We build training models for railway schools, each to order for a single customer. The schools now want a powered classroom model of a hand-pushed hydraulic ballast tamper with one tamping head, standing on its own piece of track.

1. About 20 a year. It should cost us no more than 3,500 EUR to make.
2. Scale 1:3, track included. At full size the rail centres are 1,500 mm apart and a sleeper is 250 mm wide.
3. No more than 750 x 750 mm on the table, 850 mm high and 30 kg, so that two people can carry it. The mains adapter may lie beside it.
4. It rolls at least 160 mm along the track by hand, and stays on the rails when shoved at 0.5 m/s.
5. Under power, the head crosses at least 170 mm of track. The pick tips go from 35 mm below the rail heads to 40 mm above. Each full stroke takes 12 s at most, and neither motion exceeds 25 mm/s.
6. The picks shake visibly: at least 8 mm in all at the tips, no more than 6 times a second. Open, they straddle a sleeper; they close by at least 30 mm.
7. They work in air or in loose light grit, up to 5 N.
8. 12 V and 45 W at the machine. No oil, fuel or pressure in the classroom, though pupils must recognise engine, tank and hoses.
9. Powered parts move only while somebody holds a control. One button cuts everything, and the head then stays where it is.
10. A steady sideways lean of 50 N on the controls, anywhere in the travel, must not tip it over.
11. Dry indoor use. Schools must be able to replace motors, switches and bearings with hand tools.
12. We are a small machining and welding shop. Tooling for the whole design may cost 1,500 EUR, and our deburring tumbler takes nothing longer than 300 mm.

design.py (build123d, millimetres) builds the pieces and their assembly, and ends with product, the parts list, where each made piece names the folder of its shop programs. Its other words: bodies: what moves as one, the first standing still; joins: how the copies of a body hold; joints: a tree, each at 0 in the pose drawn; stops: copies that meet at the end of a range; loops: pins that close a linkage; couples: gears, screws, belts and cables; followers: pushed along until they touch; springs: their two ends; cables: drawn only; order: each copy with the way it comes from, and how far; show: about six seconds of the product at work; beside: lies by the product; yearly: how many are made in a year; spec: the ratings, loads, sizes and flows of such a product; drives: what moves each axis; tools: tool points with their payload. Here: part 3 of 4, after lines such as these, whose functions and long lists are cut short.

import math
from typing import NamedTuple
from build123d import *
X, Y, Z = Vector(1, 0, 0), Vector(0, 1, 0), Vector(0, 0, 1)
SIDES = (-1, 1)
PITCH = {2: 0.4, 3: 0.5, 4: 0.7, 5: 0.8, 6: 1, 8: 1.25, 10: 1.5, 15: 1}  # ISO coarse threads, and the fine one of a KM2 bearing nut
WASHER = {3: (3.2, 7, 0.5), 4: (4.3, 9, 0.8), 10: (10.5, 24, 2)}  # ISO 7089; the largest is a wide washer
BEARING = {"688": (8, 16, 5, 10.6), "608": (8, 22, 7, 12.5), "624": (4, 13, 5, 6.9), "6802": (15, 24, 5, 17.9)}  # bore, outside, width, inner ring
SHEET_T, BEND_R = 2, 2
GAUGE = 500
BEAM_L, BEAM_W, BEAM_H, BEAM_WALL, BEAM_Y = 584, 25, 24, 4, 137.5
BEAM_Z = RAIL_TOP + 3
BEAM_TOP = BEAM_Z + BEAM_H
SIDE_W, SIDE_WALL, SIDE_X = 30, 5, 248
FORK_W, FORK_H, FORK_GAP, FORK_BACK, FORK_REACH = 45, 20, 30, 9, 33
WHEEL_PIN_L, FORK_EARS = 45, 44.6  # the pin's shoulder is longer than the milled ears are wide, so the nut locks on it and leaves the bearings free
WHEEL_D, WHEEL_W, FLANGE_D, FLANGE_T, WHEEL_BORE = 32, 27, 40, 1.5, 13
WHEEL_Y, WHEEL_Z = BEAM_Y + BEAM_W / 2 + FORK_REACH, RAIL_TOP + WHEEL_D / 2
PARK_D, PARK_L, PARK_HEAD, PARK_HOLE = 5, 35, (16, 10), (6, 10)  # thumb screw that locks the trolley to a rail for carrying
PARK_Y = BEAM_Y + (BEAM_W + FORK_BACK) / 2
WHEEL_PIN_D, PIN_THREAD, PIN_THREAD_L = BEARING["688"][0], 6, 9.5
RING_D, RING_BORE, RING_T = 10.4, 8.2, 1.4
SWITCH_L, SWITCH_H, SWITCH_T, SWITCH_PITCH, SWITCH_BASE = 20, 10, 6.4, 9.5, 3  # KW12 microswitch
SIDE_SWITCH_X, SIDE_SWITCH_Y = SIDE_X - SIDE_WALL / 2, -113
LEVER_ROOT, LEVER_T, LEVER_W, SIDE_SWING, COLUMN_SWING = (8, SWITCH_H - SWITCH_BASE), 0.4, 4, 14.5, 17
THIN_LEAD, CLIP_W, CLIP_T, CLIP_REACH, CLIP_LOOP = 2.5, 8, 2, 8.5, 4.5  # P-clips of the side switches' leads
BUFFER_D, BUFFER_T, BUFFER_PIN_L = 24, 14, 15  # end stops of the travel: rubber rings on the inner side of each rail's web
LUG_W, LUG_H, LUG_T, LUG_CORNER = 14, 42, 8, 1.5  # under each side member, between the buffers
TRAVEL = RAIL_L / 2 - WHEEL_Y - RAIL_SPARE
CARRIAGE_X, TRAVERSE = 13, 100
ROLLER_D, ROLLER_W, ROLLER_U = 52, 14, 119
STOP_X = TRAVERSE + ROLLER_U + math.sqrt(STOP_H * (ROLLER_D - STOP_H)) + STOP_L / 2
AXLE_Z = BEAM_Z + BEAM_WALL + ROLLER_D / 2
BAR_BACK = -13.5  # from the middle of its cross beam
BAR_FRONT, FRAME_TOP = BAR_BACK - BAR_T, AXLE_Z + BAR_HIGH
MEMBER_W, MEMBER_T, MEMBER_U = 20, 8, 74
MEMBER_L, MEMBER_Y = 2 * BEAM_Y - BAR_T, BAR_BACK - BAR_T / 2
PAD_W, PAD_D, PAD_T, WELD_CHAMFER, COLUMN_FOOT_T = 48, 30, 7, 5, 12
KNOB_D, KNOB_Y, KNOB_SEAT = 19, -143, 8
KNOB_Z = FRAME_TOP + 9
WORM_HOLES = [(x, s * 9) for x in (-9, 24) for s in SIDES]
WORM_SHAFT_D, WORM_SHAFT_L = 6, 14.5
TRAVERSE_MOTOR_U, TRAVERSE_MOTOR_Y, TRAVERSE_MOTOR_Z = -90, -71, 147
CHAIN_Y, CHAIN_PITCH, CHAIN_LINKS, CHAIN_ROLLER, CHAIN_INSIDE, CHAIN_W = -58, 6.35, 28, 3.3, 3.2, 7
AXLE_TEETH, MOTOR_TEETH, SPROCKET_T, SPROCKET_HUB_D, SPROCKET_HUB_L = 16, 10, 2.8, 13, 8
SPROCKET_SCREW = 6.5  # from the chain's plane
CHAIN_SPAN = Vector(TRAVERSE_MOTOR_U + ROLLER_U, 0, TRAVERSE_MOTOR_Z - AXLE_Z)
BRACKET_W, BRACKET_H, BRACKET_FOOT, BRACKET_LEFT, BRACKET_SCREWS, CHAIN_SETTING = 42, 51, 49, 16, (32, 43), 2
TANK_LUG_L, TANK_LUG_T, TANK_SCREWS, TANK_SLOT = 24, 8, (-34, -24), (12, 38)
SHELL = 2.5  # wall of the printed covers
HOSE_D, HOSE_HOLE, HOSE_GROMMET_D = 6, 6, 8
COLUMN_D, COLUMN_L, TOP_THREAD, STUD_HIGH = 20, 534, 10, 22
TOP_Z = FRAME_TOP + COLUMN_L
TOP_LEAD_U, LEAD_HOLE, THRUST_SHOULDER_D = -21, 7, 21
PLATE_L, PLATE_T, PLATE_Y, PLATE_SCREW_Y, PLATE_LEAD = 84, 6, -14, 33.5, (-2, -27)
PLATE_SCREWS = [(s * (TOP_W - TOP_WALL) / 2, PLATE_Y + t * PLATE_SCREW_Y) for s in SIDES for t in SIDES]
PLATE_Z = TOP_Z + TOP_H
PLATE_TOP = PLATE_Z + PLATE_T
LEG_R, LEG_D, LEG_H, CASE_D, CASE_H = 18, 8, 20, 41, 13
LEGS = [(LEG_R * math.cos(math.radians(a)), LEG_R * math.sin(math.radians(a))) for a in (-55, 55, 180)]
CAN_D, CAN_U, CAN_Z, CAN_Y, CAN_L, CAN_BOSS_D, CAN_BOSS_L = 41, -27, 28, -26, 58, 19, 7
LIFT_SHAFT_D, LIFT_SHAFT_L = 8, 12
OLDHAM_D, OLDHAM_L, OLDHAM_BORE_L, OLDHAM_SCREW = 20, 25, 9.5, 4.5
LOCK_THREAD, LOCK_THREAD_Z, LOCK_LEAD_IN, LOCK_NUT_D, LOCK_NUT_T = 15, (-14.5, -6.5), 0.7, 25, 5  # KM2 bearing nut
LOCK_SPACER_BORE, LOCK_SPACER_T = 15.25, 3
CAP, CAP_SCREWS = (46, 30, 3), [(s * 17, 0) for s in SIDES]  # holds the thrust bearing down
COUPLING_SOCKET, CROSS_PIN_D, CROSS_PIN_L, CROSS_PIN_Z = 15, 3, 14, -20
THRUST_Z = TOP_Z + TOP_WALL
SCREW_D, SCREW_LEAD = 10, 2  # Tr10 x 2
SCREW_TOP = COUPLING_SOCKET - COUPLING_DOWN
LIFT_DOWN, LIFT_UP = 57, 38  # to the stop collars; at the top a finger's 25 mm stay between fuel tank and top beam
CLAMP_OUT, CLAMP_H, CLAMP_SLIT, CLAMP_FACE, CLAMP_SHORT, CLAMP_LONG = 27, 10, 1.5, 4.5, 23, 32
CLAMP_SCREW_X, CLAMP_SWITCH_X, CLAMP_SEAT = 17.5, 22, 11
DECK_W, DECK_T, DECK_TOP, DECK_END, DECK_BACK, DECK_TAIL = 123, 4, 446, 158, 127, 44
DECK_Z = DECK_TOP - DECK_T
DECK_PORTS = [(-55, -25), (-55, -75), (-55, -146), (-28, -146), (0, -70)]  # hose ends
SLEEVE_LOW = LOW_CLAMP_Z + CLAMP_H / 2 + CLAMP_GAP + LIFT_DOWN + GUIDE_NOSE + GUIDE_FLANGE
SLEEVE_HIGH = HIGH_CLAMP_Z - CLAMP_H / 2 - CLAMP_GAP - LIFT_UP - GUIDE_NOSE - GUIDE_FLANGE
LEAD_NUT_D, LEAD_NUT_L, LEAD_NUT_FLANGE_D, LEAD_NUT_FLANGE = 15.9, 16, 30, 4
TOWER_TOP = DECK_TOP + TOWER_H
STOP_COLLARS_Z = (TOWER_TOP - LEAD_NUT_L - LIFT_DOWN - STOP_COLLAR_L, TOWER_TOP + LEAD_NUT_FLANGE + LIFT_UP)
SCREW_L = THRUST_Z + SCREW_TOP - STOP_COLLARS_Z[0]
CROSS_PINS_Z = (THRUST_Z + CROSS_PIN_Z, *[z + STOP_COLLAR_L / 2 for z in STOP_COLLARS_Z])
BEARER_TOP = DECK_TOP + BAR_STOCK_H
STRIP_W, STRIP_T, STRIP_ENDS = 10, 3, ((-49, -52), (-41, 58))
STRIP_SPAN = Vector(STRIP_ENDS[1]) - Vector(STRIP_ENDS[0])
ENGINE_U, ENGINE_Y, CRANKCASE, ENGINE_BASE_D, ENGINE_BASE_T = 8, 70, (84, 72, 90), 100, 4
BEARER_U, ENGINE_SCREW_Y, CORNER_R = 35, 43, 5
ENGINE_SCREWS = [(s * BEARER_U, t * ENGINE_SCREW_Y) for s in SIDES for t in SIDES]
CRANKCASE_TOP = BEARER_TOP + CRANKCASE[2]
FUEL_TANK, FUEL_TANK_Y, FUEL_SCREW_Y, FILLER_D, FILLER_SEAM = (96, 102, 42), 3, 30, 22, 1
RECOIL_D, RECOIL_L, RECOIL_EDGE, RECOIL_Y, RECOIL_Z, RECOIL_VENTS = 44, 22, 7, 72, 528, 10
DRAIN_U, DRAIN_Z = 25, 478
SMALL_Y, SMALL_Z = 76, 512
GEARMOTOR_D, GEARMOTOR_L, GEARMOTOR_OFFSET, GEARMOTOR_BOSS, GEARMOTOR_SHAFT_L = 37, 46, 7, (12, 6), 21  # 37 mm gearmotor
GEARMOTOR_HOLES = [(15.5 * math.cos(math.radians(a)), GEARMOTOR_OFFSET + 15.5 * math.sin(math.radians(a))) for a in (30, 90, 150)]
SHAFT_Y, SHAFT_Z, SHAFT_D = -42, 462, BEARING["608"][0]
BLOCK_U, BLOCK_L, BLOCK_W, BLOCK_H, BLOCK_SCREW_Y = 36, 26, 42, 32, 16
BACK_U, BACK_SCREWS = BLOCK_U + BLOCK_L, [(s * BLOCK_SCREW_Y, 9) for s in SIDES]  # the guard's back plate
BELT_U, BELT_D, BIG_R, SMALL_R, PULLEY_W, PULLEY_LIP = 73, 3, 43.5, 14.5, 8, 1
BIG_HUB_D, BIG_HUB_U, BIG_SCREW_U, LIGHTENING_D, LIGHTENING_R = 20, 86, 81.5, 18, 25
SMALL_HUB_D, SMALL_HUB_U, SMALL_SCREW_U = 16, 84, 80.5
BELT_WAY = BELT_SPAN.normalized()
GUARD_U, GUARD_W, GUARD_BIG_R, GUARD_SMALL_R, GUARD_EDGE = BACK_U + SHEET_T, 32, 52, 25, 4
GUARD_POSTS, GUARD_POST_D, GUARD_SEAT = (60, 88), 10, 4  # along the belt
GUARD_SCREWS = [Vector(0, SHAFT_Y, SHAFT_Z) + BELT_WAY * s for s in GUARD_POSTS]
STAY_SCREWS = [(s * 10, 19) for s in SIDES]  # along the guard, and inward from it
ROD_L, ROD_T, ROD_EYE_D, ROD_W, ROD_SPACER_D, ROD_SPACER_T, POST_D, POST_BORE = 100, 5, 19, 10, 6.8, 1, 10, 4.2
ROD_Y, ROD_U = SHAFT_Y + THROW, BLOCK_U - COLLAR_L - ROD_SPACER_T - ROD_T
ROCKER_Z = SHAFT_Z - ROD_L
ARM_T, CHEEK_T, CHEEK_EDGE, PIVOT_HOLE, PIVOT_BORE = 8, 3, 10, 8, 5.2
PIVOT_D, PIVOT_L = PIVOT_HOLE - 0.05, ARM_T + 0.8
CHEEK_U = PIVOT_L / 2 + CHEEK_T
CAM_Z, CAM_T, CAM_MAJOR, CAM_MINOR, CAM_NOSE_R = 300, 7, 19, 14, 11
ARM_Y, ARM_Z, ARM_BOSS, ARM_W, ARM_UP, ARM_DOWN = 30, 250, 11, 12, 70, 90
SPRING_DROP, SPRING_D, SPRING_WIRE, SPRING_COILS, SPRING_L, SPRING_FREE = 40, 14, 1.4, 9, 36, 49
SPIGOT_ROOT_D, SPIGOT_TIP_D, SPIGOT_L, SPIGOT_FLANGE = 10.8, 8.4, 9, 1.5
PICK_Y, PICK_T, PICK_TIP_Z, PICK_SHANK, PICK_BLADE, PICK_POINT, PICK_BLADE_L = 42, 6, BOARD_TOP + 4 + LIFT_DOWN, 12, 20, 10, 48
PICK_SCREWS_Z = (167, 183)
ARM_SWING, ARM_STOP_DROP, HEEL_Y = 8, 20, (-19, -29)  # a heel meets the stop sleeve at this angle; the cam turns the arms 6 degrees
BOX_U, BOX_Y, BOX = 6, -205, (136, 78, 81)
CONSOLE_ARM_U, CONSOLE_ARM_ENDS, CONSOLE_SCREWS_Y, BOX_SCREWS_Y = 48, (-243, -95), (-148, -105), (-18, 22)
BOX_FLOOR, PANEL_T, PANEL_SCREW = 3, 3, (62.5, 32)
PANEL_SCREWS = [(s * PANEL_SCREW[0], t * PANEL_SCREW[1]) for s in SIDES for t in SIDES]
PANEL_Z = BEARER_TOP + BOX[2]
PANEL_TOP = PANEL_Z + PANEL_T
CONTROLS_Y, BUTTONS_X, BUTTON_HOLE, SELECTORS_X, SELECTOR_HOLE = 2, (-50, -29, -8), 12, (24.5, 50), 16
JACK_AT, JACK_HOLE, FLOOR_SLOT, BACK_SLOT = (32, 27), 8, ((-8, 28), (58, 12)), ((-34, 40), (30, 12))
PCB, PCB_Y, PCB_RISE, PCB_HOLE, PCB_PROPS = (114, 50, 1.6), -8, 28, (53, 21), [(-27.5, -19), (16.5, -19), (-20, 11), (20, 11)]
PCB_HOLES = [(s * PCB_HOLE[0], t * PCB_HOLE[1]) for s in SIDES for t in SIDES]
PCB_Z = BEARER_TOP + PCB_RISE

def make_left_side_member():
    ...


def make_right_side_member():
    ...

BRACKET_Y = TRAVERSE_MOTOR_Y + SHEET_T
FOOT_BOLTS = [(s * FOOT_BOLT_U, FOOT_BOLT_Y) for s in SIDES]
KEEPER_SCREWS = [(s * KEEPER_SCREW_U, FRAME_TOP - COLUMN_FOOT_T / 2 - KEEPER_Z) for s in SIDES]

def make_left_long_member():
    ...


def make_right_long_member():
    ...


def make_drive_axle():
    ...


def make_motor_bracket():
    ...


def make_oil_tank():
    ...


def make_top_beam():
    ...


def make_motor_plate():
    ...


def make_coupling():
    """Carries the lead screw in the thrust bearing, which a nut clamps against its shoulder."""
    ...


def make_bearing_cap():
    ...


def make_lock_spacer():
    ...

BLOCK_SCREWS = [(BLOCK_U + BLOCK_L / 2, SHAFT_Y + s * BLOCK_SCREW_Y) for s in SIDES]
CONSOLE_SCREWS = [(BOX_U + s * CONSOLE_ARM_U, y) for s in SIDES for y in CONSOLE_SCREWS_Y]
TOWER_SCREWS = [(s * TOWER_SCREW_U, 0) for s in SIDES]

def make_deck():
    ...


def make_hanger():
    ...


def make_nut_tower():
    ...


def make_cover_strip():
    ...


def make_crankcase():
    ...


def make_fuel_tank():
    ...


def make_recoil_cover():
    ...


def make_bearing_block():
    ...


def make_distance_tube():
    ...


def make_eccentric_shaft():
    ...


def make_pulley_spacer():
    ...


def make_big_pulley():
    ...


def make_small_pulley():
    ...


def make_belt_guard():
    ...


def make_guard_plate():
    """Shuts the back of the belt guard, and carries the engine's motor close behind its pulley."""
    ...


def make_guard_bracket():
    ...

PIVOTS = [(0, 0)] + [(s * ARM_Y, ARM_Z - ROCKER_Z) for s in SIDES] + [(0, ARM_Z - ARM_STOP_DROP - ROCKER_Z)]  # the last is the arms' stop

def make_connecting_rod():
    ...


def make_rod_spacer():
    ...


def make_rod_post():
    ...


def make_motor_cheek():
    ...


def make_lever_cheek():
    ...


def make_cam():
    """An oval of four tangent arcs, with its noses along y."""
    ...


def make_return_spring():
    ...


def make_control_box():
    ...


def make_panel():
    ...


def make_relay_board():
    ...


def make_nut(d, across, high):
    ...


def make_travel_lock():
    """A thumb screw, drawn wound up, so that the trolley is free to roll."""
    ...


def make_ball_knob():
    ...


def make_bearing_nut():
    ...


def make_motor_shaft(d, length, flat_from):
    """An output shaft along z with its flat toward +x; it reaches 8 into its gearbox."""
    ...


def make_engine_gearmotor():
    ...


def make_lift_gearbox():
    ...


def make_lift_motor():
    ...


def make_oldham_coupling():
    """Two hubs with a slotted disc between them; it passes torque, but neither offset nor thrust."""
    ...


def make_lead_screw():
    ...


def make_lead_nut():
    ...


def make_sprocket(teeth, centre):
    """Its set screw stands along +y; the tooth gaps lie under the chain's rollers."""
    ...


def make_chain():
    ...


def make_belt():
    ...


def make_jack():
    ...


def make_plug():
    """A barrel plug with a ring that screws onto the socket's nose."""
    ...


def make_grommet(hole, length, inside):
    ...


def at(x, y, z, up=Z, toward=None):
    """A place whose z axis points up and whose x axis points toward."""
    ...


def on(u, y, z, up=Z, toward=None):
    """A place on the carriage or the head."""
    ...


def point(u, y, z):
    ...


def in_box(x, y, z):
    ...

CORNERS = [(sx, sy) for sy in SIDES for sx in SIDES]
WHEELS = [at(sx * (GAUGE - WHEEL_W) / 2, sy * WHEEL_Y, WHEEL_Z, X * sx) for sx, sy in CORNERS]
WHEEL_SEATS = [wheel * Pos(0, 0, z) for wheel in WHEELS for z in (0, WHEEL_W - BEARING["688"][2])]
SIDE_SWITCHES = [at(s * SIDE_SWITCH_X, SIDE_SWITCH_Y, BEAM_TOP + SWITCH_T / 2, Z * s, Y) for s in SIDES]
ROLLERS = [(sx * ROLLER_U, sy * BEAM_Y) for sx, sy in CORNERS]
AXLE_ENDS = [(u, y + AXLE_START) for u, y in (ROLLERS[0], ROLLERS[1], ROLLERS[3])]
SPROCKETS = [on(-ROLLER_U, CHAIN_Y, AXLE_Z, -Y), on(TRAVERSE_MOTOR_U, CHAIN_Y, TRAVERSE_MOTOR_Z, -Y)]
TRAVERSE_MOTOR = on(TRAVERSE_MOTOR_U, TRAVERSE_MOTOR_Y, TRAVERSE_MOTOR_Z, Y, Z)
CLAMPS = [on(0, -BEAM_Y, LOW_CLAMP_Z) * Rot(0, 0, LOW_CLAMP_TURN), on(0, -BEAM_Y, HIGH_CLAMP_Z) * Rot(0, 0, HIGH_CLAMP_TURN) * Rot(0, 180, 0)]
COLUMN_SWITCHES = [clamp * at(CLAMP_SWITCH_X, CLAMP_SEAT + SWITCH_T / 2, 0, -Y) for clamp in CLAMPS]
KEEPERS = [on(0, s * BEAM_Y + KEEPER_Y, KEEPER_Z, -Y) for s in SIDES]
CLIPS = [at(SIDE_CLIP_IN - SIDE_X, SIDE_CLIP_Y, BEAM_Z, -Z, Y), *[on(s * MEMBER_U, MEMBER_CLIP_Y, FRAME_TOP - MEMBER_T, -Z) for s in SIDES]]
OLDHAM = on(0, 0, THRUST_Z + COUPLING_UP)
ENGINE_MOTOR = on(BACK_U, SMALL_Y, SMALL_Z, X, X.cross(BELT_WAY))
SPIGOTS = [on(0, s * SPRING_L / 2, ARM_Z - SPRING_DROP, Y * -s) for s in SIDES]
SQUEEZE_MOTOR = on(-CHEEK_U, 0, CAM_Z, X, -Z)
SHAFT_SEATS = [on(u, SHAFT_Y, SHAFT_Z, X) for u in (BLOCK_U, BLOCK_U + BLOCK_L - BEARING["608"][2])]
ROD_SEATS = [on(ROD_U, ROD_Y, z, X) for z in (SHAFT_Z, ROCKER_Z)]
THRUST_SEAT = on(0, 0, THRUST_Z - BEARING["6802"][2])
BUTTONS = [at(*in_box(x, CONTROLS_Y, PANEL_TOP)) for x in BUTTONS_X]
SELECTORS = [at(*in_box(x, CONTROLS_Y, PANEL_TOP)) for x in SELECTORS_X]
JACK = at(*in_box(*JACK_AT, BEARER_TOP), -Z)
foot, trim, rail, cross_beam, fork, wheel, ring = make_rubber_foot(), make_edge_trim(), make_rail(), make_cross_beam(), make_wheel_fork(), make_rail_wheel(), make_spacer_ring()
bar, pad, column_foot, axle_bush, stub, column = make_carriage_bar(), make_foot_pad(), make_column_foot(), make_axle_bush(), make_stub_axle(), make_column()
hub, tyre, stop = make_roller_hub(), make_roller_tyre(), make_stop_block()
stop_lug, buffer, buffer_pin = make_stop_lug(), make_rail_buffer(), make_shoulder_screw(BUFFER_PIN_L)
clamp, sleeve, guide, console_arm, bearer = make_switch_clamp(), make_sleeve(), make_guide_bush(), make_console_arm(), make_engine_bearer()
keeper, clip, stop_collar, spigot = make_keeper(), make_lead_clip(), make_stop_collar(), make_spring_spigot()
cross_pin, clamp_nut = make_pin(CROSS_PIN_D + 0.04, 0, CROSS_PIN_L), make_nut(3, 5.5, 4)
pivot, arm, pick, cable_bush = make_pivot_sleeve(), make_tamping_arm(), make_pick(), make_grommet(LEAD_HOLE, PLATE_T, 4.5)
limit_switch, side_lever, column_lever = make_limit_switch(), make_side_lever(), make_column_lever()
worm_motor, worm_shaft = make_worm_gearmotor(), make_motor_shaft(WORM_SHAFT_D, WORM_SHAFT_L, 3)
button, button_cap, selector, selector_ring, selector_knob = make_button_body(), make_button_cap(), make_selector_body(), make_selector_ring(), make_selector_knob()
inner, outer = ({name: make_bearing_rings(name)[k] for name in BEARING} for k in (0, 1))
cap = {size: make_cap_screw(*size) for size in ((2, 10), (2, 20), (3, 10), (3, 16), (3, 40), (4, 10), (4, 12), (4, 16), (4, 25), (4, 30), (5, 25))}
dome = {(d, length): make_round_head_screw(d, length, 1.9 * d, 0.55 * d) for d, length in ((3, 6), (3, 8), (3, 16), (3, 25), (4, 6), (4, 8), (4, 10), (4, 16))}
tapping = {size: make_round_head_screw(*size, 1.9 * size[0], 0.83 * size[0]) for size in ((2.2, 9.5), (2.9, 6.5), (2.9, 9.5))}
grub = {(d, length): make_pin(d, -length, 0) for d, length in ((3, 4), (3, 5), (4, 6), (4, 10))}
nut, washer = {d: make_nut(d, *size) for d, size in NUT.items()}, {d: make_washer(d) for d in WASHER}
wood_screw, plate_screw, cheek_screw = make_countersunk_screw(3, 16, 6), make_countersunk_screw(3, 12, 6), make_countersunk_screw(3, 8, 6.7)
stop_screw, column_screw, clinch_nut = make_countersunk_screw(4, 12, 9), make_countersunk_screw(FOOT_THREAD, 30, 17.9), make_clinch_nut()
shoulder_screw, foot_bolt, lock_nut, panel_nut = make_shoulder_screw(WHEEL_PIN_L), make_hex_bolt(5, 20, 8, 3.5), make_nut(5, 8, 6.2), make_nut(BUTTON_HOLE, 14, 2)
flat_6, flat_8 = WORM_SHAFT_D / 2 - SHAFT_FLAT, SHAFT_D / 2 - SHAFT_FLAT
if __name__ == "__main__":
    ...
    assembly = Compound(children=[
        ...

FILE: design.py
        *[at(sx * STOP_X, sy * BEAM_Y, BEAM_Z, -Z) * stop_screw for sx, sy in CORNERS],  # Stop screw
        at(-SIDE_X, 0, BEAM_Z, toward=-Y) * make_left_side_member(),  # Left side member-1
        at(SIDE_X, 0, BEAM_Z, toward=Y) * make_right_side_member(),  # Right side member-1
        *[at(s * GAUGE / 2, -s * LUG_T / 2, BEAM_Z, Y * s, X * -s) * stop_lug for s in SIDES],  # Stop lug
        *[at(sx * GAUGE / 2, sy * (WHEEL_Y - FORK_REACH), WHEEL_Z, Y * sy, Z) * fork for sx, sy in CORNERS],  # Wheel fork
        *[place * wheel for place in WHEELS],  # Rail wheel
        *[place * inner["688"] for place in WHEEL_SEATS],  # Wheel bearing inner
        *[place * outer["688"] for place in WHEEL_SEATS],  # Wheel bearing outer
        *[place * Pos(0, 0, z) * ring for place in WHEELS for z in (-RING_T, WHEEL_W)],  # Spacer ring
        *[place * Pos(0, 0, (WHEEL_W + FORK_EARS) / 2) * shoulder_screw for place in WHEELS],  # Wheel pin
        *[place * at(0, 0, (WHEEL_W + FORK_EARS) / 2 - WHEEL_PIN_L, -Z) * nut[6] for place in WHEELS],  # Wheel nut
        at(GAUGE / 2, PARK_Y, BEAM_Z + PARK_L) * make_travel_lock(),  # Travel lock-1
        *[place * limit_switch for place in SIDE_SWITCHES],  # Side limit switch
        *[place * side_lever for place in SIDE_SWITCHES],  # Side lever
        *[at(s * SIDE_SWITCH_X, SIDE_SWITCH_Y + t * SWITCH_PITCH / 2, BEAM_TOP + SWITCH_T) * cap[2, 10] for s in SIDES for t in SIDES],  # Side switch screw

        *[on(0, s * BEAM_Y + BAR_BACK, AXLE_Z, -Y) * bar for s in SIDES],  # Carriage bar
        on(-MEMBER_U, MEMBER_Y, FRAME_TOP - MEMBER_T, toward=Y) * make_left_long_member(),  # Left long member-1
        on(MEMBER_U, MEMBER_Y, FRAME_TOP - MEMBER_T, toward=Y) * make_right_long_member(),  # Right long member-1
        *[on(0, s * BEAM_Y, FRAME_TOP - COLUMN_FOOT_T - PAD_T) * pad for s in SIDES],  # Foot pad
        *[on(u, y + BAR_FRONT, AXLE_Z, Y) * axle_bush for u, y in ROLLERS],  # Axle bush
        on(*AXLE_ENDS[0], AXLE_Z, toward=Y) * make_drive_axle(),  # Drive axle-1
        *[on(*end, AXLE_Z, toward=Y) * stub for end in AXLE_ENDS[1:]],  # Stub axle
        *[on(*end, AXLE_Z, -Y) * washer[3] for end in AXLE_ENDS],  # Axle washer
        *[on(u, y - WASHER[3][2], AXLE_Z, -Y) * dome[3, 6] for u, y in AXLE_ENDS],  # Axle screw
        *[on(u, y - ROLLER_W / 2, AXLE_Z, Y, Z) * hub for u, y in ROLLERS],  # Roller hub
        *[on(u, y - ROLLER_W / 2, AXLE_Z, Y, Z) * tyre for u, y in ROLLERS],  # Roller tyre
        *[on(u, y, AXLE_Z + flat_6 + 10) * grub[4, 10] for u, y in ROLLERS],  # Roller set screw
        on(TRAVERSE_MOTOR_U, BRACKET_Y, FRAME_TOP, -Y) * make_motor_bracket(),  # Motor bracket-1
        *[on(-MEMBER_U, BRACKET_Y - s, FRAME_TOP + SHEET_T) * dome[4, 8] for s in BRACKET_SCREWS],  # Bracket screw
        TRAVERSE_MOTOR * worm_motor,  # Traverse motor-1
        TRAVERSE_MOTOR * worm_shaft,  # Traverse motor shaft-1
        *[TRAVERSE_MOTOR * Pos(*hole, SHEET_T) * dome[3, 6] for hole in WORM_HOLES],  # Traverse motor screw
        SPROCKETS[0] * make_sprocket(AXLE_TEETH, 0),  # Axle sprocket-1
        SPROCKETS[1] * make_sprocket(MOTOR_TEETH, CHAIN_SPAN.length),  # Motor sprocket-1
        *[place * at(0, flat_6 + 4, SPROCKET_SCREW, Y) * grub[3, 4] for place in SPROCKETS],  # Sprocket set screw
        on(-ROLLER_U, CHAIN_Y, AXLE_Z, -Y, CHAIN_SPAN.normalized()) * make_chain(),  # Chain-1
        on(-MEMBER_U, 0, FRAME_TOP) * make_oil_tank(),  # Oil tank-1
        *[on(-MEMBER_U, y, FRAME_TOP + TANK_LUG_T) * dome[4, 16] for y in TANK_SCREWS],  # Tank screw
        on(-MEMBER_U, KNOB_Y, KNOB_Z) * make_ball_knob(),  # Ball knob-1
        on(-MEMBER_U, KNOB_Y, KNOB_Z + KNOB_SEAT) * dome[3, 25],  # Knob screw-1
        *[place * clip for place in CLIPS],  # Lead clip
        *[place * Pos(0, 0, CLIP_T) * dome[3, 6] for place in CLIPS],  # Clip screw

        *[on(0, s * BEAM_Y, FRAME_TOP - COLUMN_FOOT_T) * column_foot for s in SIDES],  # Column foot
        *[on(u, s * BEAM_Y + y, FRAME_TOP) * foot_bolt for s in SIDES for u, y in FOOT_BOLTS],  # Foot bolt
        *[place * keeper for place in KEEPERS],  # Keeper
        *[place * at(*p, 0, -Z) * dome[4, 8] for place in KEEPERS for p in KEEPER_SCREWS],  # Keeper screw
        *[on(0, s * BEAM_Y, FRAME_TOP) * column for s in SIDES],  # Column
        *[on(0, s * BEAM_Y, FRAME_TOP - COLUMN_FOOT_T, -Z) * column_screw for s in SIDES],  # Column screw
        *[place * Pos(0, 0, -CLAMP_H / 2) * clamp for place in CLAMPS],  # Switch clamp
        *[place * at(-CLAMP_SCREW_X, -CLAMP_FACE, 0, -Y) * cap[3, 16] for place in CLAMPS],  # Clamp screw
        *[place * at(-CLAMP_SCREW_X, CLAMP_FACE, 0, Y, Z) * clamp_nut for place in CLAMPS],  # Clamp nut
        *[place * limit_switch for place in COLUMN_SWITCHES],  # Column limit switch
        *[place * column_lever for place in COLUMN_SWITCHES],  # Column lever
        *[place * at(s * SWITCH_PITCH / 2, 0, -SWITCH_T / 2, -Z) * cap[2, 20] for place in COLUMN_SWITCHES for s in SIDES],  # Column switch screw
        *[place * Pos(s * SWITCH_PITCH / 2, 0, SWITCH_T / 2 + 2 * CLAMP_FACE) * nut[2] for place in COLUMN_SWITCHES for s in SIDES],  # Column switch nut
        on(0, 0, TOP_Z, toward=Y) * make_top_beam(),  # Top beam-1
        *[on(0, s * BEAM_Y, THRUST_Z) * washer[TOP_THREAD] for s in SIDES],  # Column washer
        *[on(0, s * BEAM_Y, THRUST_Z + WASHER[TOP_THREAD][2], toward=Y) * nut[TOP_THREAD] for s in SIDES],  # Column nut
        THRUST_SEAT * inner["6802"],  # Thrust bearing inner-1
        THRUST_SEAT * outer["6802"],  # Thrust bearing outer-1
        on(0, 0, THRUST_Z) * make_bearing_cap(),  # Bearing cap-1
        *[on(*p, THRUST_Z + CAP[2]) * dome[4, 10] for p in CAP_SCREWS],  # Bearing cap screw
        on(0, 0, THRUST_Z) * make_coupling(),  # Coupling-1
        THRUST_SEAT * Pos(0, 0, -LOCK_SPACER_T) * make_lock_spacer(),  # Lock spacer-1
        THRUST_SEAT * Pos(0, 0, -LOCK_SPACER_T) * make_bearing_nut(),  # Bearing nut-1
        on(0, 0, THRUST_Z + SCREW_TOP) * make_lead_screw(),  # Lead screw-1
        *[on(0, 0, z) * stop_collar for z in STOP_COLLARS_Z],  # Stop collar
        *[on(-CROSS_PIN_L / 2, 0, z, X) * cross_pin for z in CROSS_PINS_Z],  # Cross pin
        OLDHAM * make_oldham_coupling(),  # Oldham coupling-1
        *[OLDHAM * at(flat_8 + 6, 0, z, X) * grub[4, 6] for z in (OLDHAM_SCREW, OLDHAM_L - OLDHAM_SCREW)],  # Coupling set screw
        on(0, 0, PLATE_Z) * make_motor_plate(),  # Motor plate-1
        *[on(*place) * cable_bush for place in ((TOP_LEAD_U, -BEAM_Y, TOP_Z), (*PLATE_LEAD, PLATE_Z))],  # Cable bush

        *[on(u, y, PLATE_TOP) * plate_screw for u, y in PLATE_SCREWS],  # Plate screw
        on(0, 0, PLATE_TOP) * make_lift_gearbox(),  # Lift gearbox-1
        on(CAN_U, CAN_Y, PLATE_TOP + CAN_Z, -Y) * make_lift_motor(),  # Lift motor-1
        on(0, 0, PLATE_TOP + LEG_H, -Z) * make_motor_shaft(LIFT_SHAFT_D, LIFT_SHAFT_L, 3),  # Lift motor shaft-1
        *[on(u, y, PLATE_TOP + LEG_H + CASE_H + 1) * cap[3, 40] for u, y in LEGS],  # Lift motor screw

        on(0, 0, DECK_Z) * make_deck(),  # Deck-1
        *[on(0, s * BEAM_Y, SLEEVE_LOW) * sleeve for s in SIDES],  # Sleeve
        on(-ARM_T / 2, 0, ROCKER_Z, X) * make_hanger(),  # Hanger-1
        *[on(0, s * BEAM_Y, z, way) * guide for z, way in ((SLEEVE_LOW, -Z), (SLEEVE_HIGH, Z)) for s in SIDES],  # Guide bush
        *[on(*port, DECK_Z) * make_grommet(HOSE_GROMMET_D, DECK_T, HOSE_D) for port in DECK_PORTS],  # Hose grommet
        on(0, 0, DECK_TOP) * make_nut_tower(),  # Nut tower-1
        on(0, 0, TOWER_TOP) * make_lead_nut(),  # Lead nut-1
        *[on(*p, z, way) * cap[3, 10] for z, way in ((DECK_Z, -Z), (TOWER_TOP + LEAD_NUT_FLANGE, Z)) for p in TOWER_SCREWS],  # Tower screw
        on(*(Vector(STRIP_ENDS[0]) + STRIP_SPAN / 2 + Z * DECK_TOP), toward=STRIP_SPAN.normalized()) * make_cover_strip(),  # Cover strip-1
        *[on(*p, DECK_TOP + STRIP_T) * dome[3, 6] for p in STRIP_ENDS],  # Strip screw
        *[on(ENGINE_U + s * BEARER_U, ENGINE_Y, DECK_TOP, toward=Y) * bearer for s in SIDES],  # Engine bearer
        on(ENGINE_U, ENGINE_Y, BEARER_TOP) * make_crankcase(),  # Crankcase-1
        *[on(ENGINE_U + u, ENGINE_Y + y, BEARER_TOP + ENGINE_BASE_T) * washer[4] for u, y in ENGINE_SCREWS],  # Engine washer
        *[on(ENGINE_U + u, ENGINE_Y + y, BEARER_TOP + ENGINE_BASE_T + WASHER[4][2]) * cap[4, 30] for u, y in ENGINE_SCREWS],  # Engine screw
        on(DRAIN_U, ENGINE_Y - CRANKCASE[1] / 2, DRAIN_Z, -Y) * tapping[2.9, 6.5],  # Drain screw-1
        ENGINE_MOTOR * make_engine_gearmotor(),  # Engine motor-1
        on(BACK_U, SMALL_Y, SMALL_Z, X) * make_motor_shaft(WORM_SHAFT_D, GEARMOTOR_SHAFT_L, 9),  # Engine motor shaft-1
        *[ENGINE_MOTOR * Pos(*hole, SHEET_T) * dome[3, 6] for hole in GEARMOTOR_HOLES],  # Engine motor screw
        on(ENGINE_U, ENGINE_Y, CRANKCASE_TOP) * make_fuel_tank(),  # Fuel tank-1
        *[on(ENGINE_U, ENGINE_Y + s * FUEL_SCREW_Y, CRANKCASE_TOP + SHELL) * tapping[2.9, 9.5] for s in SIDES],  # Fuel tank screw
        on(ENGINE_U - CRANKCASE[0] / 2, RECOIL_Y, RECOIL_Z, -X) * make_recoil_cover(),  # Recoil cover-1
        on(ENGINE_U - CRANKCASE[0] / 2 - SHELL, RECOIL_Y, RECOIL_Z, -X) * tapping[2.9, 9.5],  # Recoil screw-1
        SHAFT_SEATS[0] * make_bearing_block(),  # Bearing block-1
        *[on(*p, DECK_Z, -Z) * cap[4, 10] for p in BLOCK_SCREWS],  # Block screw
        *[place * inner["608"] for place in SHAFT_SEATS],  # Shaft bearing inner
        *[place * outer["608"] for place in SHAFT_SEATS],  # Shaft bearing outer
        SHAFT_SEATS[0] * Pos(0, 0, BEARING["608"][2]) * make_distance_tube(),  # Distance tube-1
        SHAFT_SEATS[0] * make_eccentric_shaft(),  # Eccentric shaft-1
        on(BACK_U, SHAFT_Y, SHAFT_Z, X) * make_pulley_spacer(),  # Pulley spacer-1
        on(BELT_U, SHAFT_Y, SHAFT_Z, -X) * make_big_pulley(),  # Big pulley-1
        on(BIG_SCREW_U, SHAFT_Y + flat_8 + 6, SHAFT_Z, Y) * grub[4, 6],  # Big pulley set screw-1
        on(BELT_U, SMALL_Y, SMALL_Z, -X) * make_small_pulley(),  # Small pulley-1
        on(SMALL_SCREW_U, SMALL_Y + flat_6 + 5, SMALL_Z, Y) * grub[3, 5],  # Small pulley set screw-1
        on(BELT_U, SHAFT_Y, SHAFT_Z, X, BELT_WAY) * make_belt(),  # Belt-1
        on(BACK_U, 0, DECK_TOP, -X, -Y) * make_guard_bracket(),  # Guard bracket-1
        *[on(BACK_U - SHEET_T, p.Y, p.Z, -X) * clinch_nut for p in GUARD_SCREWS],  # Guard nut
        *[on(BACK_U - inward, y, DECK_TOP + SHEET_T) * dome[4, 6] for y, inward in STAY_SCREWS],  # Guard bracket screw
        on(BACK_U, SHAFT_Y, SHAFT_Z, X, BELT_WAY) * make_guard_plate(),  # Guard plate-1
        *[on(GUARD_U, SHAFT_Y + y, SHAFT_Z + z, X) * dome[3, 8] for y, z in BACK_SCREWS],  # Guard plate screw
        on(GUARD_U, SHAFT_Y, SHAFT_Z, X, BELT_WAY) * make_belt_guard(),  # Belt guard-1
        *[on(GUARD_U + GUARD_SEAT, p.Y, p.Z, X) * cap[3, 10] for p in GUARD_SCREWS],  # Guard screw

        on(ROD_U, ROD_Y, SHAFT_Z, X, -Z) * make_connecting_rod(),  # Connecting rod-1
        *[place * inner["624"] for place in ROD_SEATS],  # Rod bearing inner
        *[place * outer["624"] for place in ROD_SEATS],  # Rod bearing outer
        on(ROD_U + ROD_T, ROD_Y, SHAFT_Z, X) * make_rod_spacer(),  # Rod spacer-1
        on(ROD_U, ROD_Y, SHAFT_Z, -X) * cap[4, 12],  # Crank screw-1
        on(CHEEK_U, ROD_Y, ROCKER_Z, X) * make_rod_post(),  # Rod post-1
        on(ROD_U + ROD_T, ROD_Y, ROCKER_Z, X) * cap[4, 30],  # Post screw-1
        on(PIVOT_L / 2, ROD_Y, ROCKER_Z, -X) * make_nut(4, 7, 5),  # Post nut-1
        on(-CHEEK_U, 0, ROCKER_Z, X) * make_motor_cheek(),  # Motor cheek-1
        on(PIVOT_L / 2, 0, ROCKER_Z, X) * make_lever_cheek(),  # Lever cheek-1
        *[on(-PIVOT_L / 2, y, ROCKER_Z + z, X) * pivot for y, z in PIVOTS],  # Pivot sleeve
        *[on(-CHEEK_U, y, ROCKER_Z + z, -X) * cap[5, 25] for y, z in PIVOTS],  # Pivot screw
        *[on(CHEEK_U, y, ROCKER_Z + z, X) * lock_nut for y, z in PIVOTS],  # Pivot nut
        SQUEEZE_MOTOR * worm_motor,  # Squeeze motor-1
        on(-CHEEK_U, 0, CAM_Z, X) * worm_shaft,  # Squeeze motor shaft-1
        *[SQUEEZE_MOTOR * Pos(*hole, CHEEK_T) * cheek_screw for hole in WORM_HOLES],  # Squeeze motor screw
        on(-CAM_T / 2, 0, CAM_Z, X) * make_cam(),  # Cam-1
        on(0, flat_6 + 10, CAM_Z, Y) * grub[4, 10],  # Cam set screw-1
        *[on(-s * ARM_T / 2, s * ARM_Y, ARM_Z, X * s, Y * s) * arm for s in SIDES],  # Tamping arm
        *[place * spigot for place in SPIGOTS],  # Spring spigot
        *[place * Pos(0, 0, SPIGOT_L) * dome[3, 16] for place in SPIGOTS],  # Spigot screw
        on(0, -SPRING_L / 2, ARM_Z - SPRING_DROP, Y) * make_return_spring(),  # Return spring-1
        *[on(0, s * PICK_Y, PICK_TIP_Z, Y * s, X * -s) * pick for s in SIDES],  # Pick
        *[on(0, s * (PICK_Y + PICK_T), z, Y * s) * cap[4, 16] for s in SIDES for z in PICK_SCREWS_Z],  # Pick screw

        *[on(BOX_U + s * CONSOLE_ARM_U, 0, DECK_TOP, toward=Y) * console_arm for s in SIDES],  # Console arm
        *[on(*p, DECK_Z, -Z) * cap[4, 12] for p in CONSOLE_SCREWS],  # Console screw
        at(*in_box(0, 0, BEARER_TOP)) * make_control_box(),  # Control box-1
        *[at(*in_box(s * CONSOLE_ARM_U, y, BEARER_TOP + BOX_FLOOR)) * dome[4, 10] for s in SIDES for y in BOX_SCREWS_Y],  # Box screw
        at(*in_box(0, PCB_Y, PCB_Z)) * make_relay_board(),  # Relay board-1
        *[at(*in_box(x, PCB_Y + y, PCB_Z + PCB[2])) * tapping[2.9, 9.5] for x, y in PCB_HOLES],  # Board screw
        JACK * make_jack(),  # Supply socket-1
        at(*in_box(*JACK_AT, BEARER_TOP + BOX_FLOOR)) * make_nut(JACK_HOLE, 13, 4),  # Socket nut-1
        JACK * make_plug(),  # Supply plug-1
        at(*in_box(0, 0, PANEL_Z)) * make_panel(),  # Panel-1
        *[at(*in_box(x, y, PANEL_TOP)) * tapping[2.2, 9.5] for x, y in PANEL_SCREWS],  # Panel screw
        BUTTONS[0] * button,  # Power button-1
        BUTTONS[0] * button_cap,  # Red cap-1
        *[place * button for place in BUTTONS[1:]],  # Run button
        *[place * button_cap for place in BUTTONS[1:]],  # Green cap
        *[place * at(0, 0, -PANEL_T, -Z) * panel_nut for place in BUTTONS],  # Button nut
        *[place * selector for place in SELECTORS],  # Selector
        *[place * selector_ring for place in SELECTORS],  # Selector ring
        *[place * selector_knob for place in SELECTORS],  # Selector knob
    ])

# ================================================================ product
YELLOW, STEEL, ALUMINIUM, NYLON = "#eeae00 paint", "mild steel S235", "aluminium 6061-T6", "PA12"
TURNING_STEEL, BRASS, BRONZE = "free-cutting steel 11SMnPb30", "brass C360", "phosphor bronze"
MADE = {
    "Display board": ("plywood", "#eceef6 paint"), "Edge trim": ("aluminium 6063-T6", "aluminium"), "Nameplate": ("acrylic", "#1c4fb4 plastic"),
    "Rail": (STEEL, "blackened steel"), "Cross beam": (STEEL, YELLOW), "Left side member": (STEEL, YELLOW), "Right side member": (STEEL, YELLOW),
    "Wheel fork": (STEEL, YELLOW), "Rail wheel": (TURNING_STEEL, "zinc steel"), "Spacer ring": (BRASS, "brass"),
    "Carriage bar": (STEEL, YELLOW), "Left long member": (STEEL, YELLOW), "Right long member": (STEEL, YELLOW), "Foot pad": (STEEL, YELLOW),
    "Axle bush": (BRONZE, "bronze"), "Drive axle": ("stainless steel 303", "stainless steel"), "Stub axle": ("stainless steel 303", "stainless steel"),
    "Stop block": (ALUMINIUM, YELLOW), "Roller hub": (ALUMINIUM, "#45484e paint"), "Roller tyre": ("rubber NR", "#45484e rubber"),
    "Motor bracket": (STEEL, YELLOW), "Oil tank": (NYLON, "#1d1f24 paint"),
    "Column foot": (STEEL, YELLOW), "Column": (ALUMINIUM, "aluminium"), "Switch clamp": ("acrylic", "clear"),
    "Top beam": (ALUMINIUM, YELLOW), "Motor plate": (ALUMINIUM, YELLOW), "Coupling": (TURNING_STEEL, "blackened steel"),
    "Deck": (STEEL, YELLOW), "Sleeve": (STEEL, YELLOW), "Hanger": (STEEL, YELLOW), "Guide bush": (BRONZE, YELLOW),
    "Nut tower": (ALUMINIUM, YELLOW), "Cover strip": (ALUMINIUM, "aluminium"), "Engine bearer": (ALUMINIUM, YELLOW),
    "Crankcase": (NYLON, "#1d1f24 paint"), "Fuel tank": (NYLON, "#26272b paint"), "Recoil cover": (NYLON, "#ff9a0a paint"),
    "Bearing block": (ALUMINIUM, YELLOW), "Distance tube": (ALUMINIUM, "aluminium"),
    "Eccentric shaft": ("steel C45", "steel"), "Big pulley": (ALUMINIUM, "aluminium"), "Small pulley": (ALUMINIUM, "#1d1f24 paint"),
    "Guard bracket": (STEEL, "zinc steel"), "Belt guard": (NYLON, "#1a3cc0 paint"),
    "Connecting rod": (ALUMINIUM, "aluminium"), "Rod spacer": (BRASS, "brass"), "Rod post": (BRASS, "brass"),
    "Motor cheek": (STEEL, YELLOW), "Lever cheek": (STEEL, YELLOW), "Pivot sleeve": (BRONZE, "bronze"), "Cam": (BRASS, "brass"),
    "Tamping arm": (STEEL, YELLOW), "Pick": (STEEL, "blackened steel"), "Return spring": ("spring steel", "steel"),
    "Console arm": (ALUMINIUM, YELLOW), "Control box": (NYLON, "#16171b paint"), "Panel": ("acrylic", "white plastic"), "Relay board": ("FR4", "green plastic"),
    "Keeper": (STEEL, YELLOW), "Bearing cap": (STEEL, YELLOW), "Lock spacer": (BRASS, "brass"), "Stop collar": (TURNING_STEEL, "blackened steel"),
    "Guard plate": (STEEL, "#1a3cc0 paint"), "Pulley spacer": (BRASS, "brass"), "Spring spigot": (BRASS, "brass"),
    "Stop lug": (STEEL, YELLOW), "Rail buffer": ("rubber NR", "black rubber"),
}
# Set screws, the bearing nut, the buffer pins, and axle, column, crank, spigot, pick and motor screws go in with medium threadlocker.
# The lock nuts of the acrylic clamps are only nipped up: an eighth of a turn past where the clamp stops sliding under its own weight.
STANDARD = {
    "Rubber foot": "FOOT 30x9", "Trim screw": "WOOD 3x16", "Rail washer": "ISO7089 M4", "Rail screw": "ISO4762 M4x25",
    "Wheel bearing inner": "BEARING 688", "Wheel bearing outer": "BEARING 688", "Wheel nut": "ISO4032 M6", "Side switch screw": "ISO4762 M2x10",
    "Axle washer": "ISO7089 M3", "Axle screw": "ISO7380 M3x6", "Roller set screw": "ISO4026 M4x10", "Bracket screw": "ISO7380 M4x8",
    "Traverse motor screw": "ISO7380 M3x6", "Sprocket set screw": "ISO4026 M3x4", "Tank screw": "ISO7380 M4x16", "Foot bolt": "ISO4017 M5x20",
    "Clamp screw": "ISO4762 M3x16", "Clamp nut": "ISO10511 M3", "Column switch screw": "ISO4762 M2x20", "Column switch nut": "ISO4032 M2",
    "Column nut": "ISO4032 M10", "Thrust bearing inner": "BEARING 6802", "Thrust bearing outer": "BEARING 6802",
    "Stop screw": "ISO10642 M4x12", "Column screw": "ISO10642 M8x30", "Guard nut": "CLINCH M3", "Post nut": "ISO10511 M4",
    "Coupling set screw": "ISO4026 M4x6", "Lift motor screw": "ISO4762 M3x40", "Tower screw": "ISO4762 M3x10",
    "Strip screw": "ISO7380 M3x6", "Engine washer": "ISO7089 M4", "Engine screw": "ISO4762 M4x30", "Drain screw": "TAPPING 2.9x6.5",
    "Engine motor screw": "ISO7380 M3x6", "Fuel tank screw": "TAPPING 2.9x9.5", "Recoil screw": "TAPPING 2.9x9.5", "Block screw": "ISO4762 M4x10",
    "Shaft bearing inner": "BEARING 608", "Shaft bearing outer": "BEARING 608", "Big pulley set screw": "ISO4026 M4x6", "Small pulley set screw": "ISO4026 M3x5",
    "Guard bracket screw": "ISO7380 M4x6", "Guard screw": "ISO4762 M3x10", "Rod bearing inner": "BEARING 624", "Rod bearing outer": "BEARING 624",
    "Crank screw": "ISO4762 M4x12", "Post screw": "ISO4762 M4x30", "Pivot screw": "ISO4762 M5x25", "Pivot nut": "ISO7040 M5",
    "Squeeze motor screw": "ISO10642 M3x8", "Cam set screw": "ISO4026 M4x10", "Spigot screw": "ISO7380 M3x16", "Pick screw": "ISO4762 M4x16",
    "Console screw": "ISO4762 M4x12", "Box screw": "ISO7380 M4x10", "Board screw": "TAPPING 2.9x9.5", "Panel screw": "TAPPING 2.2x9.5",
    "Socket nut": "ISO4035 M8x1", "Knob screw": "ISO7380 M3x25", "Clip screw": "ISO7380 M3x6", "Keeper screw": "ISO7380 M4x8",
    "Bearing cap screw": "ISO7380 M4x10", "Guard plate screw": "ISO7380 M3x8",
}


def thread(d, start, end, male=False, pitch=None):
    return {"male": male, "d": d, "pitch": pitch or PITCH[d], "from": list(start), "to": list(end)}


def unit(name, finish, material, grams, threads=()):
    return {"bought": name, "finish": finish, "material": material, "grams": grams, "threads": list(threads)}


WORM_UNIT = "JGY-370 worm gear motor 12 V 0.3 A, 12 rpm, 1 N m"
LIFT_UNIT, ENGINE_UNIT = "worm gear motor 12 V 1.8 A, 300 rpm, 0.3 N m", "37 mm spur gear motor 12 V 1 A, 900 rpm, 0.07 N m"
SCREW_UNIT = f"lead screw Tr10x2 x {SCREW_L:g} with three cross holes and flanged nut"
POWER_UNIT, RUN_UNIT, SELECTOR_UNIT = "latching push button switch 12 mm, red, 3 A", "momentary push button switch 12 mm, green, 3 A", "selector switch 16 mm, two changeover poles, spring return to centre off, 5 A"
SIDE_SWITCH_UNIT, COLUMN_SWITCH_UNIT = "KW12 microswitch 5 A with formed lever", "KW12 microswitch 5 A with 55 mm formed lever"
WORM_THREADS = [thread(3, (*hole, 0), (*hole, -7)) for hole in WORM_HOLES]
SPROCKET_THREADS = [thread(3, (0, SPROCKET_HUB_D / 2, SPROCKET_SCREW), (0, WORM_SHAFT_D / 2, SPROCKET_SCREW))]
BUTTON_THREADS = [thread(BUTTON_HOLE, (0, 0, 0), (0, 0, -22), True, 0.75)]
UNITS = {
    "Mains adapter": unit("mains adapter, class II, fused, output 12 V 5 A", "black plastic", "ABS", 250),
    "Supply socket": unit("locking panel socket 5.5 x 2.1, 5 A, with threaded nose", "zinc steel", "brass", 5,
                          [thread(JACK_HOLE, (0, 0, 0), (0, 0, -8), True, 1), thread(JACK_HOLE, (0, 0, 2), (0, 0, 7), True, 0.75)]),
    "Supply plug": unit("screw-locking barrel plug 5.5 x 2.1 of the adapter's cord, with moulded strain relief", "black plastic", "PVC", 8,
                        [thread(JACK_HOLE, (0, 0, 2.5), (0, 0, 7), False, 0.75)]),
    "Lead clip": unit("P-clip for a 2.5 mm cable, M3", "white plastic", "PA6", 0.3),
    "Bearing nut": unit("bearing lock nut KM2, M15 x 1", "steel", "steel", 10, [thread(LOCK_THREAD, (0, 0, 0), (0, 0, -LOCK_NUT_T))]),
    "Oldham coupling": unit("Oldham coupling 20 x 25, bores 8, 1.2 N m", "aluminium", "aluminium", 16,
                            [thread(4, (OLDHAM_D / 2, 0, z), (LIFT_SHAFT_D / 2, 0, z)) for z in (OLDHAM_SCREW, OLDHAM_L - OLDHAM_SCREW)]),
    "Wheel pin": unit("low-head shoulder screw 8 x 45, M6", "zinc steel", "steel", 23, [thread(PIN_THREAD, (0, 0, -WHEEL_PIN_L), (0, 0, -WHEEL_PIN_L - PIN_THREAD_L), True)]),
    "Buffer pin": unit("low-head shoulder screw 8 x 15, M6, class 10.9", "blackened steel", "steel", 11,
                       [thread(PIN_THREAD, (0, 0, -BUFFER_PIN_L), (0, 0, -BUFFER_PIN_L - PIN_THREAD_L), True)]),
    "Plate screw": unit("countersunk socket screw DIN 7991 M3 x 12", "blackened steel", "steel", 0.8, [thread(3, (0, 0, -1.5), (0, 0, -12), True)]),
    "Cross pin": unit("spring pin ISO 8752 3 x 14", "steel", "spring steel", 0.5),
    "Travel lock": unit("knurled thumb screw M5 x 35, head 16, with nylon patch", "zinc steel", "steel", 21, [thread(PARK_D, (0, 0, 0), (0, 0, -PARK_L), True)]),
    "Column washer": unit("wide washer 10.5 x 24 x 2", "zinc steel", "steel", 6),
    "Ball knob": unit("ball knob 19, bored for an M3 screw", "#45484e plastic", "bakelite", 5),
    "Side limit switch": unit(SIDE_SWITCH_UNIT, "#e8432e plastic", "PBT", 2), "Side lever": unit(SIDE_SWITCH_UNIT, "stainless steel", "stainless steel", 0.5),
    "Column limit switch": unit(COLUMN_SWITCH_UNIT, "#e8432e plastic", "PBT", 2), "Column lever": unit(COLUMN_SWITCH_UNIT, "stainless steel", "stainless steel", 0.7),
    "Cable bush": unit("cable grommet, push-in, for a 7 mm hole", "black rubber", "rubber", 0.3),
    "Hose grommet": unit("cable grommet, push-in, for an 8 mm hole", "white rubber", "rubber", 0.3),
    "Traverse motor": unit(WORM_UNIT, "zinc steel", "steel", 155, WORM_THREADS), "Traverse motor shaft": unit(WORM_UNIT, "steel", "steel", 5),
    "Squeeze motor": unit(WORM_UNIT, "zinc steel", "steel", 155, WORM_THREADS), "Squeeze motor shaft": unit(WORM_UNIT, "steel", "steel", 5),
    "Engine motor": unit(ENGINE_UNIT, "#1d1f24 paint", "steel", 170, [thread(3, (*hole, 0), (*hole, -7)) for hole in GEARMOTOR_HOLES]),
    "Engine motor shaft": unit(ENGINE_UNIT, "steel", "steel", 6),
    "Lift gearbox": unit(LIFT_UNIT, "#8d918e paint", "zinc", 140),
    "Lift motor": unit(LIFT_UNIT, "#2b2c31 paint", "steel", 300), "Lift motor shaft": unit(LIFT_UNIT, "steel", "steel", 8),
    "Lead screw": unit(SCREW_UNIT, "steel", "steel", 120), "Lead nut": unit(SCREW_UNIT, "bronze", "bronze", 25),
    "Axle sprocket": unit("sprocket 04C, 16 teeth, bore 6", "blackened steel", "steel", 22, SPROCKET_THREADS),
    "Motor sprocket": unit("sprocket 04C, 10 teeth, bore 6", "blackened steel", "steel", 12, SPROCKET_THREADS),
    "Chain": unit("roller chain 04C, 28 links with a connecting link", "#4d4038 paint", "steel", 25),
    "Belt": unit("round belt 3 mm, polyurethane, endless, 428 long", "black rubber", "TPU", 4),  # drawn as fitted: stretched by 4%, it pulls 20 N
    "Power button": unit(POWER_UNIT, "black plastic", "PA6", 5, BUTTON_THREADS), "Red cap": unit(POWER_UNIT, "#e01010 plastic", "PC", 1),
    "Run button": unit(RUN_UNIT, "black plastic", "PA6", 5, BUTTON_THREADS), "Green cap": unit(RUN_UNIT, "#0cc860 plastic", "PC", 1),
    "Button nut": unit("panel nut M12 x 0.75", "zinc steel", "steel", 1, [thread(BUTTON_HOLE, (0, 0, 0), (0, 0, 2), False, 0.75)]),
    "Selector": unit(SELECTOR_UNIT, "black plastic", "PA6", 12, [thread(SELECTOR_HOLE, (0, 0, -PANEL_T), (0, 0, 9), True, 1)]),
    "Selector knob": unit(SELECTOR_UNIT, "white plastic", "PA6", 1),
    "Selector ring": unit("front ring M16 x 1 for a selector", "chrome", "aluminium", 2, [thread(SELECTOR_HOLE, (0, 0, 0), (0, 0, 9), False, 1)]),
}
PIECES = ({name: {"folder": name.lower().replace(" ", "_"), "material": material, "finish": finish} for name, (material, finish) in MADE.items()}
          | {name: {"bought": size, **({"finish": "zinc steel"} if name.endswith("screw") else {})} for name, size in STANDARD.items()} | UNITS)
PIECES["Foot bolt"]["finish"] = YELLOW


def c(name, *numbers):
    """Copies of a piece by their numbers."""
    return [f"{name}-{n}" for n in numbers or (1,)]


def first(count, *names):
    """The first so many copies of these pieces."""
    return [f"{name}-{n + 1}" for name in names for n in range(count)]


def one(*names):
    return first(1, *names)


def roller(n):
    return c("Roller hub", n) + c("Roller tyre", n) + c("Roller set screw", n)


CORNER_NAMES = ["front left", "front right", "rear left", "rear right"]
# Each switch lever: its name, its copy, the body and place of its switch, and what presses it.
LEVERS = [
    ("left limit", "Side lever-1", "trolley", SIDE_SWITCHES[0], "Roller tyre-1"),
    ("right limit", "Side lever-2", "trolley", SIDE_SWITCHES[1], "Roller tyre-2"),
    ("lower limit", "Column lever-1", "carriage", COLUMN_SWITCHES[0], "Guide bush-1"),
    ("upper limit", "Column lever-2", "carriage", COLUMN_SWITCHES[1], "Guide bush-3"),
]
BODIES = {
    "display": one("Display board"),
    "trolley": first(2, "Cross beam", "Stop lug", "Side limit switch") + one("Left side member", "Right side member", "Lead clip", "Clip screw", "Travel lock")
    + first(4, "Stop block", "Stop screw", "Wheel fork", "Wheel pin", "Wheel nut", "Side switch screw") + first(8, "Wheel bearing inner", "Spacer ring"),
    **{f"{name} wheel": c("Rail wheel", k + 1) + c("Wheel bearing outer", 2 * k + 1, 2 * k + 2) for k, name in enumerate(CORNER_NAMES)},
    "carriage": one("Left long member", "Right long member", "Motor bracket", "Traverse motor", "Chain", "Oil tank", "Ball knob", "Top beam", "Thrust bearing outer", "Motor plate", "Lift gearbox", "Lift motor")
    + one("Knob screw", "Bearing cap") + first(2, "Keeper", "Bearing cap screw") + first(4, "Keeper screw") + c("Lead clip", 2, 3) + c("Clip screw", 2, 3)
    + first(2, "Carriage bar", "Foot pad", "Bracket screw", "Tank screw", "Column foot", "Column", "Column screw", "Switch clamp", "Clamp screw", "Clamp nut", "Column limit switch", "Column washer", "Column nut", "Cable bush")
    + first(3, "Lift motor screw") + first(4, "Axle bush", "Traverse motor screw", "Foot bolt", "Column switch screw", "Column switch nut", "Plate screw"),
    "drive axle": one("Drive axle", "Axle washer", "Axle screw", "Axle sprocket", "Sprocket set screw") + roller(1) + roller(3),
    "front idler": c("Stub axle", 1) + c("Axle washer", 2) + c("Axle screw", 2) + roller(2),
    "rear idler": c("Stub axle", 2) + c("Axle washer", 3) + c("Axle screw", 3) + roller(4),
    "traverse output": one("Traverse motor shaft", "Motor sprocket") + c("Sprocket set screw", 2),
    "lift screw": one("Lead screw", "Coupling", "Lock spacer", "Bearing nut", "Oldham coupling", "Thrust bearing inner", "Lift motor shaft")
    + first(2, "Stop collar", "Coupling set screw") + first(3, "Cross pin"),
    "head": one("Deck", "Hanger", "Nut tower", "Lead nut", "Cover strip", "Crankcase", "Drain screw", "Engine motor", "Fuel tank", "Recoil cover", "Recoil screw", "Bearing block", "Distance tube", "Belt",
                "Guard bracket", "Guard plate", "Belt guard", "Control box", "Relay board", "Supply socket", "Socket nut", "Supply plug", "Panel", "Power button", "Red cap")
    + first(2, "Sleeve", "Strip screw", "Engine bearer", "Fuel tank screw", "Block screw", "Shaft bearing outer", "Guard screw", "Guard nut", "Guard bracket screw",
             "Guard plate screw", "Console arm", "Run button", "Green cap", "Selector", "Selector ring", "Selector knob")
    + first(3, "Engine motor screw", "Button nut") + first(4, "Guide bush", "Tower screw", "Engine washer", "Engine screw", "Console screw", "Box screw", "Board screw", "Panel screw") + first(5, "Hose grommet"),
    "engine output": one("Engine motor shaft", "Small pulley", "Small pulley set screw"),
    "eccentric": one("Eccentric shaft", "Pulley spacer", "Big pulley", "Big pulley set screw", "Rod spacer", "Crank screw", "Rod bearing inner") + first(2, "Shaft bearing inner"),
    "rod": one("Connecting rod") + first(2, "Rod bearing outer"),
    "rocker": one("Motor cheek", "Lever cheek", "Rod post", "Post screw", "Post nut", "Squeeze motor", "Return spring") + c("Rod bearing inner", 2)
    + first(4, "Pivot sleeve", "Pivot screw", "Pivot nut", "Squeeze motor screw"),
    "cam": one("Cam", "Cam set screw", "Squeeze motor shaft"),
    "front arm": one("Tamping arm", "Pick", "Spring spigot", "Spigot screw") + c("Pick screw", 1, 2),
    "rear arm": c("Tamping arm", 2) + c("Pick", 2) + c("Spring spigot", 2) + c("Spigot screw", 2) + c("Pick screw", 3, 4),
    **{name: [lever] for name, lever, *_ in LEVERS},
}

# The three frames are MIG welded in jigs with short fillets; then the pads are faced, the sleeves and pivots are cut in
# line, and all is painted. Glue is retaining compound on the axle bushes and in the rod, cyanoacrylate under the
# stretched tyres, and adhesive film on feet and nameplate.
JOINS = (
    [[copy, "Display board-1", "glue"] for copy in first(4, "Rubber foot") + one("Nameplate")]
    + [[side, beam, "weld"] for side in one("Left side member", "Right side member") for beam in first(2, "Cross beam")]
    + [["Stop lug-1", "Left side member-1", "weld"], ["Stop lug-2", "Right side member-1", "weld"]]  # 4 mm fillets on the two broad faces
    + [[f"Wheel fork-{k + 1}", f"Cross beam-{k // 2 + 1}", "weld"] for k in range(4)]
    + [[f"Wheel bearing outer-{k + 1}", f"Rail wheel-{k // 2 + 1}", "press"] for k in range(8)]
    + [[member, bar, "weld"] for member in one("Left long member", "Right long member") for bar in first(2, "Carriage bar")]
    + [[f"Foot pad-{n}", f"Carriage bar-{n}", "weld"] for n in (1, 2)]
    + [[f"Axle bush-{k + 1}", f"Carriage bar-{k // 2 + 1}", "glue"] for k in range(4)]
    + [[f"Roller tyre-{k + 1}", f"Roller hub-{k + 1}", "glue"] for k in range(4)]
    + [[copy, "Guard bracket-1", "press"] for copy in first(2, "Guard nut")]
    + [[copy, "Column-1", "clamp"] for copy in first(2, "Switch clamp")]
    + [["Cross pin-1", "Coupling-1", "press"]]
    + [[copy, "Deck-1", "weld"] for copy in first(2, "Sleeve") + one("Hanger")]
    + [[f"Guide bush-{k + 1}", f"Sleeve-{k % 2 + 1}", "press"] for k in range(4)]
    + [[f"{ring}-{n}", seat, "press"] for ring, seat in (("Shaft bearing outer", "Bearing block-1"), ("Shaft bearing inner", "Eccentric shaft-1")) for n in (1, 2)]
    + [[copy, "Connecting rod-1", "glue"] for copy in first(2, "Rod bearing outer")]
    + [[copy, "Deck-1", "press"] for copy in first(5, "Hose grommet")]
    + [["Cable bush-1", "Top beam-1", "press"], ["Cable bush-2", "Motor plate-1", "press"]]
    + [[f"Cross pin-{n + 1}", f"Stop collar-{n}", "press"] for n in (1, 2)]
)


def joint(name, kind, base, moves, place, axis, **more):
    return {"name": name, "type": kind, "on": base, "moves": moves, "at": list(place), "axis": list(axis), **more}

JOINTS = [
    joint("travel", "slide", "display", "trolley", (0, 0, WHEEL_Z), Y, range=[-TRAVEL, TRAVEL]),  # pushed by hand between the rail buffers; no brake
    *[joint(f"{name} wheel", "hinge", "trolley", f"{name} wheel", (sx * GAUGE / 2, sy * WHEEL_Y, WHEEL_Z), X) for name, (sx, sy) in zip(CORNER_NAMES, CORNERS)],
    joint("traverse", "slide", "trolley", "carriage", point(0, 0, AXLE_Z), X, range=[-TRAVERSE - CARRIAGE_X, TRAVERSE - CARRIAGE_X]),
    *[joint(name, "hinge", "carriage", name, point(*ROLLERS[k], AXLE_Z), Y) for name, k in (("drive axle", 0), ("front idler", 1), ("rear idler", 3))],
    joint("traverse output", "hinge", "carriage", "traverse output", point(TRAVERSE_MOTOR_U, CHAIN_Y, TRAVERSE_MOTOR_Z), Y),
    joint("lift", "slide", "carriage", "head", point(0, 0, DECK_TOP), Z, range=[-LIFT_DOWN, LIFT_UP]),
    joint("lift screw", "hinge", "carriage", "lift screw", point(0, 0, THRUST_Z), Z),
    joint("vibration", "hinge", "head", "eccentric", point(BLOCK_U, SHAFT_Y, SHAFT_Z), X),
    joint("engine output", "hinge", "head", "engine output", point(BELT_U, SMALL_Y, SMALL_Z), X),
    joint("crank pin", "hinge", "eccentric", "rod", point(ROD_U + ROD_T / 2, ROD_Y, SHAFT_Z), X),
    joint("rocker", "hinge", "head", "rocker", point(0, 0, ROCKER_Z), X),
    joint("squeeze", "hinge", "rocker", "cam", point(0, 0, CAM_Z), X),
    *[joint(name, "hinge", "rocker", name, point(0, s * ARM_Y, ARM_Z), X * -s, range=[0, ARM_SWING]) for name, s in (("front arm", -1), ("rear arm", 1))],
    *[joint(name, "hinge", base, name, (place * Pos(*LEVER_ROOT)).position, place.z_axis.direction, range=[0, SIDE_SWING if base == "trolley" else COLUMN_SWING])
      for name, _, base, place, _ in LEVERS],
]
COUPLES = [
    *[{"follows": f"{name} wheel", "drive": "travel", "between": [f"Rail wheel-{k + 1}", f"Rail-{k % 2 + 1}"], "friction": True} for k, name in enumerate(CORNER_NAMES)],
    *[{"follows": name, "drive": "traverse", "between": [f"Roller tyre-{n}", f"Cross beam-{beam}"], "friction": True} for name, n, beam in (("drive axle", 1, 1), ("front idler", 2, 1), ("rear idler", 4, 2))],
    {"follows": "traverse output", "drive": "drive axle", "between": ["Motor sprocket-1", "Axle sprocket-1"], "belt": "Chain-1"},
    # The thread locks itself and holds the head both ways; it is drawn plain
    {"follows": "lift screw", "drive": "lift", "ratio": -360 / SCREW_LEAD, "between": ["Lead screw-1", "Lead nut-1"], "unit": True},
    {"follows": "engine output", "drive": "vibration", "between": ["Small pulley-1", "Big pulley-1"], "belt": "Belt-1"},
]


def put(copies, way=None, travel=20):
    return {"put": copies} if way is None else {"put": copies, "from": list(way), "travel": travel}


def group(name, steps, way=None, travel=20):
    return [{"group": name, "steps": steps}, put([f"@{name}"], way, travel)]


def bearing(name, n):
    return c(f"{name} bearing inner", n) + c(f"{name} bearing outer", n)


def wheel_steps(k):
    (sx, sy), n = CORNERS[k], k + 1
    steps = [put(c("Rail wheel", n)), put(bearing("Wheel", 2 * n - 1), X * -sx), put(bearing("Wheel", 2 * n), X * sx)]
    return [*group(f"wheel {n}", steps, Y * sy, 50), put(c("Spacer ring", 2 * n - 1, 2 * n), Y * sy), put(c("Wheel pin", n), X * sx, 60), put(c("Wheel nut", n), X * -sx)]


def buffer_steps(k):
    inward, n = X * -CORNERS[k][0], k + 1
    return group(f"buffer {n}", [put(c("Buffer pin", n)), put(c("Rail buffer", n), -inward, 30)], inward, 30)
